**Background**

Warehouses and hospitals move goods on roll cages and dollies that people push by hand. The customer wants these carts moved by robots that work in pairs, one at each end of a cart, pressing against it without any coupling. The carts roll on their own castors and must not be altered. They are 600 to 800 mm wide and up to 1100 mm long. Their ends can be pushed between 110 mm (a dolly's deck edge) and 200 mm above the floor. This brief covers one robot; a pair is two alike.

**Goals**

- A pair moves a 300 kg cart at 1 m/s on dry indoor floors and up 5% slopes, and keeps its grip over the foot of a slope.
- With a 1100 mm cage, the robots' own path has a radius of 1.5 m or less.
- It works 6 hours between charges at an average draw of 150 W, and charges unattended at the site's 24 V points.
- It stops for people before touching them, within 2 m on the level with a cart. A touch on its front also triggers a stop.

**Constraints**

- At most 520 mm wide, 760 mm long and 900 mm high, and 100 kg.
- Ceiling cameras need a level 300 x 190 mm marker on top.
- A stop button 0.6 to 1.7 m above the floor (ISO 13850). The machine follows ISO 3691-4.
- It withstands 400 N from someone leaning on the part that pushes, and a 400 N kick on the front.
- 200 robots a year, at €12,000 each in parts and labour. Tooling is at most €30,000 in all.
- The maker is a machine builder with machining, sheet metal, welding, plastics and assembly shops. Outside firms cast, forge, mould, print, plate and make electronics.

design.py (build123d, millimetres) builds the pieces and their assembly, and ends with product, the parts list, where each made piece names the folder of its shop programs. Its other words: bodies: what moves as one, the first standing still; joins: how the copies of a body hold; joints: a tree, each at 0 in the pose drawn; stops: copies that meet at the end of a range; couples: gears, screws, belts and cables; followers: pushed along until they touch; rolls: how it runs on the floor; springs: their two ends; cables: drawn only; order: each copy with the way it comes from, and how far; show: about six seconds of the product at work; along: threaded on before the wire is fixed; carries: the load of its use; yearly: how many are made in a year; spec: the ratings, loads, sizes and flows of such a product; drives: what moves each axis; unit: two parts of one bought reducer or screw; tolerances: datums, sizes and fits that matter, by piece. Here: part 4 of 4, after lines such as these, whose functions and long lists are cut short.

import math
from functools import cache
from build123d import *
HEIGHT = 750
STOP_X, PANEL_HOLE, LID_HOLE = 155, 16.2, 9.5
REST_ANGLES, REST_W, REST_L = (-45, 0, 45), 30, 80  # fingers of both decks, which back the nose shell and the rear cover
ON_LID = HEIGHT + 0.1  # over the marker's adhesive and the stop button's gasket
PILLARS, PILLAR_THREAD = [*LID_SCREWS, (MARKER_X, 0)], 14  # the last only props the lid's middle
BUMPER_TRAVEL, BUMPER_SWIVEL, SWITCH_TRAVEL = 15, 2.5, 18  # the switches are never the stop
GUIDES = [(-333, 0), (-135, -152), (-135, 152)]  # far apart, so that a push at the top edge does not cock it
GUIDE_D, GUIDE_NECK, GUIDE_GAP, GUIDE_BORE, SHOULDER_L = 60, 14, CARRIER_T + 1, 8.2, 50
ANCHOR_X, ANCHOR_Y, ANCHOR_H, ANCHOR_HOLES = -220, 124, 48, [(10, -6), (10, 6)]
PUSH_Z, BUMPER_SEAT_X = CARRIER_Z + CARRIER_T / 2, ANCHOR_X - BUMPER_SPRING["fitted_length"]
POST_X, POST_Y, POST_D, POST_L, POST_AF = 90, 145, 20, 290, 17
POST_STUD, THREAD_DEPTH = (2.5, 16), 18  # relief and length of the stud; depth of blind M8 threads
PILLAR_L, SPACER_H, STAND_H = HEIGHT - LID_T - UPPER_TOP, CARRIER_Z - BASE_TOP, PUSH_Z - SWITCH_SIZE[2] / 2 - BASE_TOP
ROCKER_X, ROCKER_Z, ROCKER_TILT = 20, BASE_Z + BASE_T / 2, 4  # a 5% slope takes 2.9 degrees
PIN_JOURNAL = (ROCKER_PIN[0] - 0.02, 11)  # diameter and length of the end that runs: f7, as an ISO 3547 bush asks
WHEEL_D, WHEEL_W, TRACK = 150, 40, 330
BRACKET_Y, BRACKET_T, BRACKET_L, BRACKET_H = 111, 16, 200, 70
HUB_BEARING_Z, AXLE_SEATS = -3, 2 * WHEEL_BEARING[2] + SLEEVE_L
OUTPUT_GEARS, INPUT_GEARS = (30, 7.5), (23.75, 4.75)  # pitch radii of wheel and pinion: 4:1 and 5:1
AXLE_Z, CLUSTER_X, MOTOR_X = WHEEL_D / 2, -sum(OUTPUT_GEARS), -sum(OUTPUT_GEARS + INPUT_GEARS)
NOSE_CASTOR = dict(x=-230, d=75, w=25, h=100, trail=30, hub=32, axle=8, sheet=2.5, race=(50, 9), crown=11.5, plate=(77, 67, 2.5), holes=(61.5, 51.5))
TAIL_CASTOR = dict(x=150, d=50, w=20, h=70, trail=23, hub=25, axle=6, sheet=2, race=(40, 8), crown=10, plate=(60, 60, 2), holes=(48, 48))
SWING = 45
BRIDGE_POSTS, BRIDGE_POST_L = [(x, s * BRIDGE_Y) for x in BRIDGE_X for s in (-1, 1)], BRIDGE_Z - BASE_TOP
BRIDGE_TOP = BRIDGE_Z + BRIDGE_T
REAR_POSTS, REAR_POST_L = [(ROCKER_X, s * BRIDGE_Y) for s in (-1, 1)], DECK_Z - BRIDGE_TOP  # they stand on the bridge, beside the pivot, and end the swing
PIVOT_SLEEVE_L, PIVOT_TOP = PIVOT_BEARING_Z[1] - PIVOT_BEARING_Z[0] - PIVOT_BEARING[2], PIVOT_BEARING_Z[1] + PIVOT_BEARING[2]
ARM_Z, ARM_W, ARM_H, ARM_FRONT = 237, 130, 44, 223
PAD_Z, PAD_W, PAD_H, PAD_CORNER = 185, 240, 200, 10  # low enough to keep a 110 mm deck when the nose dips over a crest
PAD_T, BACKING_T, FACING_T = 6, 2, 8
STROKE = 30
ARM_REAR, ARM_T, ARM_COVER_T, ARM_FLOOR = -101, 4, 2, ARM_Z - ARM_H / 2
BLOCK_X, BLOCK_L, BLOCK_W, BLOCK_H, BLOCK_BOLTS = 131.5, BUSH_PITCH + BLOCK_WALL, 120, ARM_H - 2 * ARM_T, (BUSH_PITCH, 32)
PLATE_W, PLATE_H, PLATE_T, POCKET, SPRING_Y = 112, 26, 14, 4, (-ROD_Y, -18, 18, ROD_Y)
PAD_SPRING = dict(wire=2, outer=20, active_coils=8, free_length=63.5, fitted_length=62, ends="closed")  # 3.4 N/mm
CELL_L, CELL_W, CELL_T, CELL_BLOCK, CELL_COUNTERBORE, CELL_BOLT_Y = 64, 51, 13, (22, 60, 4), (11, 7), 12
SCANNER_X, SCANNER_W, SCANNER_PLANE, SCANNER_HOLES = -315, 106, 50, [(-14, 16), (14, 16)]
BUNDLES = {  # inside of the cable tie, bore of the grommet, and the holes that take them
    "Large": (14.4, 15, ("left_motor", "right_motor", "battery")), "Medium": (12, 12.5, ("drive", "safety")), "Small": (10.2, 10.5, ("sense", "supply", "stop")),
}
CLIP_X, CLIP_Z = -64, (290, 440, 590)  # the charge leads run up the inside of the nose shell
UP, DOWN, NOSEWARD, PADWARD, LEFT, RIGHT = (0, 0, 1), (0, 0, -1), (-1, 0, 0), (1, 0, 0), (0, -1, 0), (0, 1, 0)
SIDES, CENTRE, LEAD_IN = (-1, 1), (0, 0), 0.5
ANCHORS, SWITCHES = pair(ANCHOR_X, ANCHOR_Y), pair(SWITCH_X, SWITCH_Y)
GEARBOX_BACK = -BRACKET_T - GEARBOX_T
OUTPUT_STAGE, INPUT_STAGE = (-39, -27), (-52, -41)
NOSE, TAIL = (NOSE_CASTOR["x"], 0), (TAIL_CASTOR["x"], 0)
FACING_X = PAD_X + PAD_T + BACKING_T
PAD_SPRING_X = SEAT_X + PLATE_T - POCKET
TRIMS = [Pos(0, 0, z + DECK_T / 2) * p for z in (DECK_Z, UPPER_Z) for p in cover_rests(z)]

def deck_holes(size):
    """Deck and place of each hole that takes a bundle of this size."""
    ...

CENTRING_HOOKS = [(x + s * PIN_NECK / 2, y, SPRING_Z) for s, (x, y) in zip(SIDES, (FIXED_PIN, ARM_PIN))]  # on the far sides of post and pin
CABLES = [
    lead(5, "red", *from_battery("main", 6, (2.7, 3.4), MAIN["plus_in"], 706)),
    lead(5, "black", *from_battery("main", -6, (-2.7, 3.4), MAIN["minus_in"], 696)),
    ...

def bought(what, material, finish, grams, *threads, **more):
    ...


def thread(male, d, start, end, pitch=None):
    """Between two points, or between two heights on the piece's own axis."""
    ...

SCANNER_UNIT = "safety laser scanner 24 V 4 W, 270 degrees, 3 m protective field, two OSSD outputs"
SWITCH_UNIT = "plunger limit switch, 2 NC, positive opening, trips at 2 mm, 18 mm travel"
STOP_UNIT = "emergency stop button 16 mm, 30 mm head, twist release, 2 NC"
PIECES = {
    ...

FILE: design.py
    "Safety inclinometer": bought("gyro-compensated safety inclination switch 24 V 1 W, PL d, two OSSD outputs for nose down and two for nose up", "aluminium", "yellow paint", 90),
    "Load cell": bought("S-type load cell 500 N, 350 ohm, 2 mV/V, M8", "aluminium", "aluminium", 130, *[thread(False, 8, (s * CELL_L / 2, 0, 0), (s * (CELL_L / 2 - 16), 0, 0)) for s in SIDES]),
    "Safety laser scanner": bought(SCANNER_UNIT, "aluminium", "black paint", 500, *[thread(False, 5, (x, s * SCANNER_W / 2, z), (x, s * (SCANNER_W / 2 - 10), z)) for s in SIDES for x, z in SCANNER_HOLES],
                                   thread(True, 12, (42.5, 0, 16), (52.5, 0, 16), 1)),
    "Scanner plug": bought("M12 plug, 8 poles, straight, moulded on its cable", "PVC", "black plastic", 15, thread(False, 12, 0, 9, 1)),
    "Scanner window": bought(SCANNER_UNIT, "PC", "black plastic", 170),
    "Bumper switch": bought(SWITCH_UNIT, "PA6", "black plastic", 30),
    "Switch plunger": bought(SWITCH_UNIT, "steel", "stainless steel", 7),
    "Battery": bought("LiFePO4 battery 25.6 V 40 Ah, with BMS on an isolated CAN port, thermistor, 60 A fuse, shrouded keyed sockets and a pilot-switched charge port fused at 25 A, which also wakes a flat pack", "ABS", "dark grey plastic", 10500),
    "Servo driver": bought("brushless servo driver 24 V, 15 A rated, 30 A peak, CAN, with quick stop input, two-channel safe torque off and safe speed output", "aluminium", "blue paint", 330),
    "Contactor": bought("DC contactor 24 V coil 2 W with suppressor diode, 100 A, with mirror contact", "PA6", "black plastic", 190),
    "Precharge relay": bought("precharge relay 24 V coil, 5 A, with 22 ohm resistor", "PA6", "black plastic", 60),
    "Brake chopper": bought("brake chopper for 24 V drives, threshold set to 29.7 V, with 2 ohm resistor for 1 kJ", "aluminium", "aluminium", 150),
    "Battery isolator": bought("rotary battery isolator 32 V, two poles, 100 A, lockable, covered terminals", "PA6", "red plastic", 140),
    "Charge connector": bought("keyed connector pair, two poles of 30 A and a pilot, on a flange", "PA6", "grey plastic", 45),
    "Fuse box": bought("fuse box 32 V, 40 A main fuse and 5 A branch fuse", "PA6", "red plastic", 70),
    "Minus terminal bar": bought("covered terminal bar 100 A, three studs", "PA6", "black plastic", 70),
    "Computer": bought("fanless computer 12 V 15 W with dual-band radio and RS-232 port", "aluminium", "dark grey paint", 850),
    "Mounting rail": bought("top-hat rail EN 60715, 35 x 7.5 x 210", "steel", "zinc steel", 74),
    "Safety controller": bought("safety controller 24 V 3 W, two-channel inputs, speed and ramp monitoring, off-delay timers, six 2 A safe outputs, six signal outputs and a CANopen Safety port", "PA6", "yellow plastic", 380),
    "Safety radio": bought("wireless safety transceiver 24 V 2 W, PL d, four safe signals each way over a CANopen Safety port, for top-hat rail", "PA6", "yellow plastic", 130),
    "Brake relay": bought("safety relay module 24 V, force-guided changeover contacts 6 A, for top-hat rail", "PA6", "yellow plastic", 150),
    "Buffer module": bought("DC UPS module 24 V 2 A with built-in 0.8 Ah store, for top-hat rail", "PA6", "grey plastic", 350),
    "Converter": bought("DC-DC converter 24 V to 12 V, 30 W, for top-hat rail", "PA6", "grey plastic", 120),
    "LED strip": bought("PVC-sheathed LED strip 24 V 5 W, white, 10 x 3", "PVC", "white plastic", 20),
    "Ring terminal": bought("crimp ring terminal 4 mm2, M5", "copper, tinned", "tin", 2),
    "Pilot terminal": bought("crimp ring terminal 1.5 mm2, M5", "copper, tinned", "tin", 1.5),
    "Emergency stop body": bought(STOP_UNIT, "PA6", "black plastic", 5, thread(True, 16, -9.5, -0.5, 1)),
    "Emergency stop head": bought(STOP_UNIT, "PA6", "red plastic", 6),
    "Emergency stop nut": bought(STOP_UNIT, "PA6", "grey plastic", 1.5, thread(False, 16, -5.9, -2, 1)),
    "Emergency stop contacts": bought(STOP_UNIT, "PA6", "grey plastic", 5),
    "Power switch": bought("panel push button 19 mm, latching, flush, 5 A", "stainless steel 304", "blackened steel", 25, thread(True, 19, 0, -16, 1)),
    "Power switch nut": bought("panel nut M19 x 1, 22 across flats", "brass", "nickel", 4.2, thread(False, 19, 0, 3, 1)),
    "Reset button": bought("panel push button 16 mm, momentary, flush, 3 A", "stainless steel 304", "blackened steel", 16, thread(True, 16, 0, -15, 1)),
    "Brake release button": bought("panel push button 16 mm, momentary, flush, 3 A", "stainless steel 304", "blackened steel", 16, thread(True, 16, 0, -15, 1)),
    "Button nut": bought("panel nut M16 x 1, 18 across flats", "brass", "nickel", 2.4, thread(False, 16, 0, 3, 1)),
}
PIECES["Upper post"]["threads"] = [thread(True, 8, -POST_STUD[0], -POST_STUD[1]), thread(False, 8, POST_L, POST_L - THREAD_DEPTH - 2)]
PIECES["Lid pillar"]["threads"] = [thread(False, 6, 0, PILLAR_THREAD), thread(False, 6, PILLAR_L, PILLAR_L - PILLAR_THREAD)]
for name, length, top in (("Lower post", POST_L, 8), ("Rear post", REAR_POST_L, 6), ("Bridge post", BRIDGE_POST_L, 8)):
    PIECES[name]["threads"] = [thread(False, 8, 0, THREAD_DEPTH), thread(False, top, length, length - THREAD_DEPTH)]


# Bodies, joints and order of assembly


def each(name, count, first=1):
    return [f"{name}-{k}" for k in range(first, first + count)]


def copy(k, *names):
    return [f"{name}-{k}" for name in names]


def joined(kind, many, *to):
    """Each of many copies to one copy, or one to one."""
    return [[name, to[k % len(to)], kind] for k, name in enumerate(many)]


def put(copies, way=UP, travel=60):
    return {"put": [copies] if isinstance(copies, str) else copies, "from": list(way), "travel": travel}


def first(*copies):
    return {"put": list(copies)}


def group(name, *steps):
    return {"group": name, "steps": list(steps)}


def hinge(name, parent, point, axis, **more):
    return {"name": name, "type": "hinge", "on": parent, "moves": name, "at": list(point), "axis": list(axis), **more}


def slide(name, parent, point, axis, low, high, **more):
    return {"name": name, "type": "slide", "on": parent, "moves": name, "at": list(point), "axis": list(axis), "range": [low, high], **more}


def stop(joint, value, *between):
    return {"joint": joint, "at": value, "between": list(between)}


def spring(name, body, start, other, end):
    return {"copy": name, "from": [body, list(start)], "to": [other, list(end)]}


def in_deck(deck, kind):
    """The grommets or the cable ties of one deck."""
    return [f"{size} {kind}-{k}" for size in BUNDLES for k, (owner, _) in enumerate(deck_holes(size), 1) if owner == deck]


def trim_steps(deck):
    """The edge trims of the battery deck (0) or the top deck (1), each pushed on along its finger."""
    return [put(f"Edge trim-{k + 1}", [round(v, 4) for v in p.x_axis.direction], 15) for k, p in enumerate(TRIMS) if k // TRIMS_A_DECK == deck]


def drive_steps(k, out):
    """One wheel drive, built on the bench."""
    back = tuple(-v for v in out)
    return [
        group(f"wheel {k}", first(f"Wheel core-{k}"), {"put": [f"Tyre-{k}"], "in_place": "poured"}),  # it is injected round the phosphated and primed core
        group(f"axle {k}", first(f"Axle-{k}"), put(copy(k, "Wheel bearing inner ring", "Wheel bearing outer ring"), out, 90), put(f"Axle sleeve-{k}", out, 90),
              put(copy(k + 2, "Wheel bearing inner ring", "Wheel bearing outer ring"), out, 90)),
        group(f"hub {k}", first(f"Hub housing-{k}"), put(f"@axle {k}", back, 100), put(f"Hub circlip-{k}", back, 70), put(f"Shaft seal-{k}", out), put(f"Axle sleeve-{k + 2}", out),
              put(copy(k, "Gearbox key", "Wheel key"), (-out[1], 0, 0), 20)),
        group(f"drive {k}", first(f"Drive bracket-{k}"), put(f"@hub {k}", out, 80), put(copy(k, *GEAR_MOTOR_PARTS), back),
              put(each("Hub screw", 4, 4 * k - 3) + each("Gearbox screw", 2, 2 * k - 1), out)),
    ]


GEAR_MOTOR_PARTS = ("Gearbox case", "Gearbox output", "Gearbox cluster", "Motor stator", "Motor rotor", "Motor brake", "Motor encoder")
DRIVE_FIXED = ("Drive bracket", "Hub housing", "Hub circlip", "Shaft seal", "Gearbox case", "Motor stator", "Motor brake", "Motor encoder", "Rocker bush")
RAIL_UNITS = copy(1, "Safety radio", "Safety controller", "Brake relay", "Buffer module", "Converter")
DECKS = ("Battery deck-1", "Top deck-1")
TRIMS_A_DECK = 2 * len(REST_ANGLES)
CONTACT_PLATES = [*each("Charging contact", 2), "Pilot contact-1"]
BOTH = ((1, "left", -1), (2, "right", 1))

BODIES = {
    "frame": ["Base plate-1"],
    "rocker": [
        *copy(1, "Rocker plate", "Tail castor bracket", "Tail castor plate"), *copy(1, *DRIVE_FIXED), *copy(2, *DRIVE_FIXED), *each("Gearbox screw", 4), *each("Hub screw", 8), *each("Dowel", 4),
        *each("Wheel bearing outer ring", 4), *each("Drive bracket screw, thread lock", 4), *each("Castor bracket screw, thread lock", 4, 5), *each("Tail castor bolt", 4), *each("Tail castor nut", 4),
    ],
    "pad swing": [
        *copy(1, "Pivot shaft", "Pivot sleeve", "Pivot locknut", "Angle magnet", "Swing arm", "Bush block", "Load cell", "Seat screw, thread lock", "Cell block", "Cell screw, thread lock", "Arm cover", "Arm grommet"),
        *copy(1, "Spring pin", "Spring pin screw, thread lock", "Pad switch", "Shutter"), *each("Pad switch nut", 2), *each("Shutter screw, thread lock", 4), *each("Cell block nut", 2),
        *each("Pivot bearing inner ring", 2), *each("Arm screw, thread lock", 4), *each("Bush block screw, thread lock", 4), *each("Ball bush", 4), *each("Bush circlip", 8),
        *each("Buffer", 2), "Spring plate-2", *each("Pad spring", 4), *each("Cell block screw", 2), *each("Arm cover screw, thread lock", 4),
    ],
    "pad stroke": [*copy(1, "Spring plate", "Pad carrier", "Pad plate", "Facing backing", "Pad facing"), *each("Guide rod", 2), *each("Rod screw, thread lock", 4), *each("Pad screw, thread lock", 4), *each("Facing stud", 4), *each("Pad rib", 2), *each("Facing nut", 4)],
    "bumper": [*copy(1, "Bumper", "Bumper ledge", "Bumper shelf", "Bumper carrier"), *each("Bumper brace", 2)],
    "nose swivel": ["Nose castor fork-1"],
    "nose roller": ["Nose castor wheel-1"],
    "tail swivel": ["Tail castor fork-1"],
    "tail roller": ["Tail castor wheel-1"],
    "stop button": ["Emergency stop head-1"],
}
JOINTS = [
    hinge("rocker", "frame", (ROCKER_X, 0, ROCKER_Z), RIGHT, range=[-ROCKER_TILT, ROCKER_TILT], holds_by="load"),  # the floor sets it
    hinge("pad swing", "frame", (0, 0, ARM_FLOOR), UP, range=[-SWING, SWING]),
    slide("pad stroke", "pad swing", (BLOCK_X, 0, ARM_Z), NOSEWARD, 0, STROKE, holds_by="load"),
    {"name": "bumper", "type": "turn-slide", "on": "frame", "moves": "bumper", "at": [*GUIDES[0], PUSH_Z], "axis": list(PADWARD), "about": list(UP),
     "range": {"slide": [0, BUMPER_TRAVEL], "turn": [-BUMPER_SWIVEL, BUMPER_SWIVEL]}},
    hinge("nose swivel", "frame", (*NOSE, NOSE_CASTOR["h"]), UP),
    hinge("nose roller", "nose swivel", (NOSE[0] + NOSE_CASTOR["trail"], 0, NOSE_CASTOR["d"] / 2), RIGHT),
    hinge("tail swivel", "rocker", (*TAIL, TAIL_CASTOR["h"]), UP),
    hinge("tail roller", "tail swivel", (TAIL[0] + TAIL_CASTOR["trail"], 0, TAIL_CASTOR["d"] / 2), RIGHT),
    slide("stop button", "frame", (STOP_X, 0, ON_LID), DOWN, 0, 4),
]
for k, side, s in BOTH:
    BODIES |= {
        f"{side} wheel": copy(k, "Axle", "Gearbox key", "Wheel key", "Wheel core", "Tyre", "Wheel cap", "Wheel screw, thread lock", "Gearbox output")
        + [name for n in (k, k + 2) for name in copy(n, "Wheel bearing inner ring", "Axle sleeve")],
        f"{side} cluster": [f"Gearbox cluster-{k}"],
        f"{side} rotor": [f"Motor rotor-{k}"],
        f"{side} plunger": [f"Switch plunger-{k}"],
    }
    JOINTS += [
        hinge(f"{side} wheel", "rocker", (0, s * TRACK / 2, AXLE_Z), RIGHT),
        hinge(f"{side} cluster", "rocker", (-s * CLUSTER_X, s * (BRACKET_Y + INPUT_STAGE[1]), AXLE_Z), RIGHT),
        hinge(f"{side} rotor", "rocker", (-s * MOTOR_X, s * (BRACKET_Y + GEARBOX_BACK), AXLE_Z), RIGHT),
        slide(f"{side} plunger", "frame", (*SWITCHES[k - 1], PUSH_Z), PADWARD, 0, SWITCH_TRAVEL),
    ]

ORDER = [
    *drive_steps(1, LEFT), *drive_steps(2, RIGHT),
    *[group(f"{end.lower()} castor", first(f"{end} castor bracket-1"), put([f"{end} castor {part}-1" for part in ("plate", "fork", "wheel")], DOWN, 80),
            put(each(f"{end} castor bolt", 4), DOWN, 30), put(each(f"{end} castor nut", 4), UP, 20)) for end in ("Nose", "Tail")],
    group("rocker", first("Rocker plate-1"), *[put(f"Rocker bush-{k}", (0, s, 0), 15) for k, _, s in BOTH], put(each("Dowel", 4), UP, 25), put("@drive 1", UP, 90), put("@drive 2", UP, 120),
          put(each("Drive bracket screw, thread lock", 4), DOWN, 40), put("@tail castor", UP, 90), put(each("Castor bracket screw, thread lock", 4, 5), UP, 20)),
    group("pivot", first("Pivot bridge-1"), put("Pivot housing-1"), put(each("Pivot screw", 4), UP, 30),
          put(copy(1, "Pivot bearing inner ring", "Pivot bearing outer ring"), UP, 90), put(["Pivot sleeve-1", "Pivot spacer-1"], UP, 80), put(copy(2, "Pivot bearing inner ring", "Pivot bearing outer ring")),
          put("Pivot circlip-1", UP, 20), put("Pivot shaft-1", UP, 110), put("Pivot locknut-1", DOWN, 30), put("Angle magnet-1", DOWN, 10),
          put(each("Angle board standoff", 2), DOWN, 15), put("Angle board-1", DOWN, 10), put(each("Angle board screw, nylon patch", 2), DOWN, 15),
          put(each("Rocker buffer", 4), DOWN, 15), put(each("Rear post", 2), UP, 10), put(each("Bridge screw", 2, 5), DOWN, 35), put(each("Stop ring", 2), UP, 120)),
    group("slide", first("Bush block-1"), put(each("Ball bush", 2), NOSEWARD, 45), put(each("Ball bush", 2, 3), PADWARD, 45),
          *[{"put": each("Bush circlip", 2, k), "path": [[12 * s, 0, 0], [0, 0, 40]]} for k, s in ((3, 1), (5, -1))],
          put(["Buffer-1", *each("Bush circlip", 2)], NOSEWARD, 20), put(["Buffer-2", *each("Bush circlip", 2, 7)], PADWARD, 20),
          put(each("Guide rod", 2), PADWARD, 130), put("Spring plate-1", NOSEWARD, 10), put(each("Rod screw, thread lock", 2), NOSEWARD, 35), put("Pad carrier-1", PADWARD, 30), put(each("Rod screw, thread lock", 2, 3), PADWARD, 65)),
    group("cell", first("Load cell-1"), put("Spring plate-2", PADWARD, 10), put("Seat screw, thread lock-1", PADWARD, 35), put("Cell block-1", NOSEWARD, 10), put("Cell screw, thread lock-1", NOSEWARD, 45)),
    group("arm", first("Swing arm-1"), put("@slide"), put(each("Bush block screw, thread lock", 4), DOWN, 25), put("Spring pin-1", DOWN, 10), put("Spring pin screw, thread lock-1", UP, 25)),
    group("arm cover", first("Arm cover-1"), put("Arm grommet-1", UP, 15), put("Pad switch-1", UP, 15), put("Pad switch nut-1", DOWN, 15), put("Pad switch nut-2", UP, 50)),
    group("scanner", first("Scanner cradle-1"), put(copy(1, "Safety laser scanner", "Scanner window"), NOSEWARD, 90), put(each("Scanner screw, thread lock", 2), LEFT, 15), put(each("Scanner screw, thread lock", 2, 3), RIGHT, 15)),
    group("bumper", first("Bumper-1"), put("Bumper carrier-1", PADWARD, 200), put("Bumper shelf-1", UP, 110), put(each("Bumper brace", 2), PADWARD, 120), put("Bumper ledge-1", UP, 15)),
    group("battery deck", first("Battery deck-1"), *trim_steps(0), put("Battery mat-1", UP, 10), put("Battery cleat-1", UP, 10), put(each("Cleat screw, thread lock", 2), UP, 15),
          put([*each("Servo driver", 2), *copy(1, "Contactor", "Precharge relay", "Brake chopper", "Minus terminal bar")], UP, 10),
          put(each("Driver screw, thread lock", 4) + each("Contactor screw, thread lock", 2) + each("Terminal screw, thread lock", 6), UP, 15)),
    group("rail", first("Mounting rail-1"), *[put(name, UP, 15) for name in RAIL_UNITS]),
    group("top deck", first("Top deck-1"), *trim_steps(1), put(each("Lid pillar", len(PILLARS)), UP, 10), put(each("Pillar screw, thread lock", len(PILLARS)), DOWN, 20),
          put([*copy(1, "Computer", "Fuse box", "Battery isolator", "Charge connector", "Safety inclinometer"), "@rail", *each("Control board standoff", 4)], UP, 15), put("Control board-1", UP, 10),
          put(each("Computer screw, thread lock", 4) + each("Rail screw, thread lock", 2) + each("Terminal screw, thread lock", 8, 7) + each("Control board screw, nylon patch", 4), UP, 15)),
    *[group(f"contact {k}", first(plate), put(f"Contact stud-{k}", RIGHT, 25)) for k, plate in enumerate(CONTACT_PLATES, 1)],
    group("nose", first("Nose shell-1"), put("Light lens-1", UP, 30), put("LED strip-1", PADWARD, 20), put(["@contact 1", "@contact 2", "@contact 3"], RIGHT, 25),
          *[put(names, LEFT, 20) for names in (each("Contact washer", 3), each("Contact thin nut", 3), [*each("Ring terminal", 2), "Pilot terminal-1"], each("Contact nut", 3))], put(each("Cable clip", len(CLIP_Z)), LEFT, 20)),
    group("lid", first("Lid-1"), put("Marker-1", UP, 10), put(copy(1, "Power switch", "Reset button", "Brake release button"), UP, 45), put(["Power switch nut-1", *each("Button nut", 2)], DOWN, 40),
          put(copy(1, "Emergency stop body", "Emergency stop head"), UP, 20), put("Emergency stop nut-1", DOWN, 20), put("Emergency stop contacts-1", DOWN, 20)),
    group("rear", first("Rear cover-1"), put("Recess liner-1", NOSEWARD, 60), put(each("Recess sill", 2), NOSEWARD, 60)),
    group("facing", first("Facing backing-1"), put(each("Facing stud", 4), PADWARD, 35), put("Pad facing-1", PADWARD, 10)),
    group("pad", first("Pad plate-1"), put("@facing", PADWARD, 30), put(each("Pad rib", 2), NOSEWARD, 20), put(each("Facing nut", 4), NOSEWARD, 15)),

    first("Base plate-1"), put("@rocker", UP, 90), *[put(f"{name}-{k}", (0, s, 0), 40) for k, _, s in BOTH for name in ("Rocker pin", "Keeper washer", "Keeper screw, thread lock")],
    *[put(name, (0, s, 0)) for k, _, s in BOTH for name in (f"@wheel {k}", f"Wheel cap-{k}", f"Wheel screw, thread lock-{k}")],
    put("@nose castor", UP, 90), put(each("Castor bracket screw, thread lock", 4), UP, 20),
    put([*each("Bridge post", 4), "Spring post-1"], UP, 100), put([*each("Post screw, thread lock", 4, 3), "Spring post screw, thread lock-1"], DOWN, 40),
    put("@pivot", UP, 60), put(each("Bridge screw", 4), UP, 35), put("@arm", UP, 180), put(each("Arm screw, thread lock", 4), UP, 20),
    put(each("Pad spring", 4), NOSEWARD, 20), put("@cell", NOSEWARD, 120), put(each("Cell block screw", 2), UP, 60), put(each("Cell block nut", 2), DOWN, 15),
    put("@arm cover", UP, 15), put(each("Arm cover screw, thread lock", 4), UP, 20), put("Centring spring-1", LEFT, 40),
    put(each("Switch stand", 2) + each("Bumper spacer", 3), UP, 10), *[put(copy(k, "Bumper switch", "Switch plunger"), UP, 10) for k in (1, 2)],
    put(each("Switch screw", 4), UP, 70), {"put": ["@bumper"], "path": [[0, 0, GUIDE_GAP + 1], [-300, 0, 0]]},
    {"put": each("Bumper washer", 3), "path": [[0, 0, 60], [40, 0, 0], [0, 0, 120]]}, put(each("Shoulder screw, thread lock", 3), UP, 70),
    *[{"put": each(name, 2), "path": [[30, 0, 0], [0, 0, 200]]} for name in ("Bumper spring", "Spring anchor")], put(each("Anchor screw", 4), UP, 70),  # each spring slides onto its tongue, and its anchor then presses it home
    {"put": ["@scanner"], "path": [[0, 0, 25], [20, 0, 0], [0, 0, 120]]}, put(each("Cradle screw, thread lock", 2), UP, 15), put("Scanner plug-1", PADWARD, 15),
    put("Shutter-1", UP, 140), *[put([f"Shutter screw, thread lock-{n}" for n in (k, k + 2)], (0, s, 0), 15) for k, _, s in BOTH],
    put(each("Lower post", 2), UP, 300), put("Left skirt bracket-1", LEFT, 50), put("Right skirt bracket-1", RIGHT, 50), put(each("Post screw, thread lock", 2), DOWN, 40), put(each("Skirt bracket screw, thread lock", 4), UP, 15),
    put("@battery deck", UP, 100), put(each("Deck screw, thread lock", 2), UP, 25), put(each("Upper post", 4), UP, 25), put(each("Upper post nut", 2), DOWN, 20),
    put("Battery-1", UP, 300), put("Battery cleat-2", UP, 10), put(each("Cleat screw, thread lock", 2, 3), UP, 15), put("Battery strap-1", UP, 300), put(each("Strap screw, thread lock", 4), UP, 15),
    put("@top deck", UP, 20), put(each("Lifting eye, thread lock", 4), UP, 30),
    *[step for deck in DECKS for step in (put(in_deck(deck, "grommet"), UP, 15), {"put": in_deck(deck, "cable tie"), "in_place": "tied"})],  # once the harness is laid
    put("@nose", UP, HEIGHT), *[step for k, _, s in BOTH for step in (put(each("Cover bush", 3, 3 * k - 2), (0, s, 0), 10), put(each("Nose shell screw, nylon patch", 3, 3 * k - 2), (0, s, 0), 15))],
    put("@rear", PADWARD, 300), *[step for k, _, s in BOTH for step in (put(each("Cover bush", 3, 3 * k + 4), (0, s, 0), 10), put(each("Rear cover screw, nylon patch", 3, 3 * k - 2), (0, s, 0), 15))],
    put("@lid", UP, 60), put(each("Lid bush", 4), UP, 10), put(each("Lid screw, nylon patch", 4), UP, 25), put("@pad", PADWARD, 20), put(each("Pad screw, thread lock", 4), PADWARD, 40),
]

product = {
    "name": "Cart transport robot",
    "yearly": 200,
    "pieces": PIECES,
    "bodies": BODIES,
    "joints": JOINTS,
    "joins": [
        *joined("press", each("Dowel", 4) + each("Rocker bush", 2), "Rocker plate-1"),
        *joined("press", each("Rocker pin", 2), "Base plate-1"),
        *joined("press", each("Shaft seal", 2), *each("Hub housing", 2)),
        *joined("press", each("Wheel bearing inner ring", 4), *each("Axle", 2)),
        *joined("overmould", each("Tyre", 2), *each("Wheel core", 2)),
        *joined("press", each("Pivot bearing inner ring", 2), "Pivot shaft-1"),
        *joined("press", each("Facing stud", 4), "Facing backing-1"),
        *joined("press", each("Contact stud", 3), *CONTACT_PLATES),
        *joined("glue", ["Angle magnet-1"], "Pivot shaft-1"),
        *joined("glue", ["Pad facing-1"], "Facing backing-1"),
        *joined("glue", each("Stop ring", 2), *each("Rear post", 2)),
        *joined("glue", copy(1, "Bumper carrier", "Bumper ledge", "Bumper shelf"), "Bumper-1"),
        *[join for to in copy(1, "Bumper", "Bumper carrier", "Bumper ledge", "Bumper shelf") for join in joined("glue", each("Bumper brace", 2), to)],
        *[join for k, deck in enumerate(DECKS) for join in joined("glue", each("Edge trim", TRIMS_A_DECK, k * TRIMS_A_DECK + 1), deck)],
        *joined("glue", ["Nose shell-1", "LED strip-1"], "Light lens-1"),  # the strip by its lit face, with clear acrylic tape
        *joined("glue", ["Marker-1"], "Lid-1"),
        *joined("glue", each("Cable clip", len(CLIP_Z)), "Nose shell-1"),
        *joined("glue", each("Recess sill", 2), "Rear cover-1"),
        *joined("glue", each("Recess sill", 2), "Recess liner-1"),
        *joined("glue", ["Battery mat-1"], "Battery deck-1"),
        *joined("snap", each("Bush circlip", 8), *[f"Ball bush-{k}" for k in (1, 2, 1, 2, 3, 4, 3, 4)]),
        *joined("snap", RAIL_UNITS, "Mounting rail-1"),
        *[join for deck in DECKS for join in joined("snap", in_deck(deck, "grommet"), deck)],
        *joined("snap", ["Arm grommet-1"], "Arm cover-1"),
        *[join for deck in DECKS for join in joined("rests", in_deck(deck, "cable tie"), *in_deck(deck, "grommet"))],  # each is also drawn tight on its cables
    ],
    "stops": [
        stop("rocker", ROCKER_TILT, "Drive bracket-1", "Rocker buffer-1"), stop("rocker", -ROCKER_TILT, "Drive bracket-1", "Rocker buffer-3"),
        stop("pad swing", -SWING, "Swing arm-1", "Stop ring-1"), stop("pad swing", SWING, "Swing arm-1", "Stop ring-2"),
        stop("pad stroke", 0, "Spring plate-1", "Buffer-1"), stop("pad stroke", STROKE, "Pad carrier-1", "Buffer-2"),
        stop("bumper.slide", 0, "Bumper carrier-1", "Bumper spacer-1"), stop("bumper.slide", BUMPER_TRAVEL, "Bumper carrier-1", "Bumper spacer-1"),
        stop("bumper.turn", BUMPER_SWIVEL, "Bumper carrier-1", "Bumper spacer-2"), stop("bumper.turn", -BUMPER_SWIVEL, "Bumper carrier-1", "Bumper spacer-3"),
    ],
    "couples": [
        couple for k, side, _ in BOTH for couple in (
            {"follows": f"{side} cluster", "drive": f"{side} wheel", "ratio": -OUTPUT_GEARS[0] / OUTPUT_GEARS[1], "between": copy(k, "Gearbox cluster", "Gearbox output"), "unit": True},
            {"follows": f"{side} rotor", "drive": f"{side} cluster", "ratio": -INPUT_GEARS[0] / INPUT_GEARS[1], "between": copy(k, "Motor rotor", "Gearbox cluster"), "unit": True},
        )
    ],
    "followers": [{"joint": f"{side} plunger", "between": [f"Switch plunger-{k}", "Bumper carrier-1"], "toward": -1} for k, side, _ in BOTH],
    "springs": [
        *[spring(f"Pad spring-{k}", "pad swing", (PAD_SPRING_X, y, ARM_Z), "pad stroke", (PAD_SPRING_X + PAD_SPRING["fitted_length"], y, ARM_Z)) for k, y in enumerate(SPRING_Y, 1)],
        spring("Centring spring-1", "frame", CENTRING_HOOKS[0], "pad swing", CENTRING_HOOKS[1]),
        *[spring(f"Bumper spring-{k}", "bumper", (BUMPER_SEAT_X, s * ANCHOR_Y, PUSH_Z), "frame", (ANCHOR_X, s * ANCHOR_Y, PUSH_Z)) for k, _, s in BOTH],
    ],
    "drives": [{"joint": f"{side} wheel", "by": copy(k, "Motor stator", "Motor rotor"), "rated": 11, "peak": 20, "speed": 900, "brake": True} for k, side, _ in BOTH],  # 0.64 N m x 20 x 0.86; 293 N rated at the floor
    "rolls": {
        "along": list(PADWARD),
        "wheels": [["nose roller", "Nose castor wheel-1"], ["tail roller", "Tail castor wheel-1"], *[[f"{side} wheel", f"Tyre-{k}"] for k, side, _ in BOTH]],  # it steers by turning the two apart
    },
    "tolerances": {
        "Hub housing": {"features": [{"at": [0, 0, HUB_BEARING_Z + 7], "size": "H7"}]},
        "Pivot housing": {"features": [{"at": [0, 0, PIVOT_TOP - BRIDGE_TOP - 7], "size": "H7"}]},
        "Rocker pin": {"features": [{"at": [PIN_JOURNAL[0] / 2, 0, PIN_JOURNAL[1] / 2], "size": "js7"}]},  # about the middle of 8 f7
    },
    "cables": CABLES,
    "order": ORDER,
    "carries": [{"on": ["Pad facing-1"], "newtons": 260, "way": list(NOSEWARD)}],  # the trailing robot's push on a 300 kg cart
    "spec": {
        "grams": 80000, "volts": 24, "watts": 150, "run_hours": 6,
        "loads": [
            {"on": "Pad facing-1", "newtons": 450, "way": list(NOSEWARD), "at": [FACING_X + FACING_T, 0, PAD_Z - PAD_H / 2 + 13]},  # the springs' full force and a little on the buffer, on a dolly's low deck at a crest
            {"on": "Pad plate-1", "newtons": 400, "way": list(DOWN)},  # someone leans on it
            {"on": "Bumper-1", "newtons": 400, "way": list(PADWARD)},  # a kick, not a lasting load
        ],
    },
    "show": [
        {"light": True, "move": {"roll": 300}, "seconds": 1.2},
        {"move": {"roll": 320, "pad stroke": 20}, "seconds": 0.5},
        {"move": {"roll": 600, "pad swing": 40}, "seconds": 1.2},
        {"move": {"roll": 880, "pad swing": -40}, "seconds": 1.5},
        {"move": {"roll": 1000, "pad swing": 0}, "seconds": 0.8},
        {"move": {"roll": 800, "pad stroke": 0}, "seconds": 1},
    ],
}
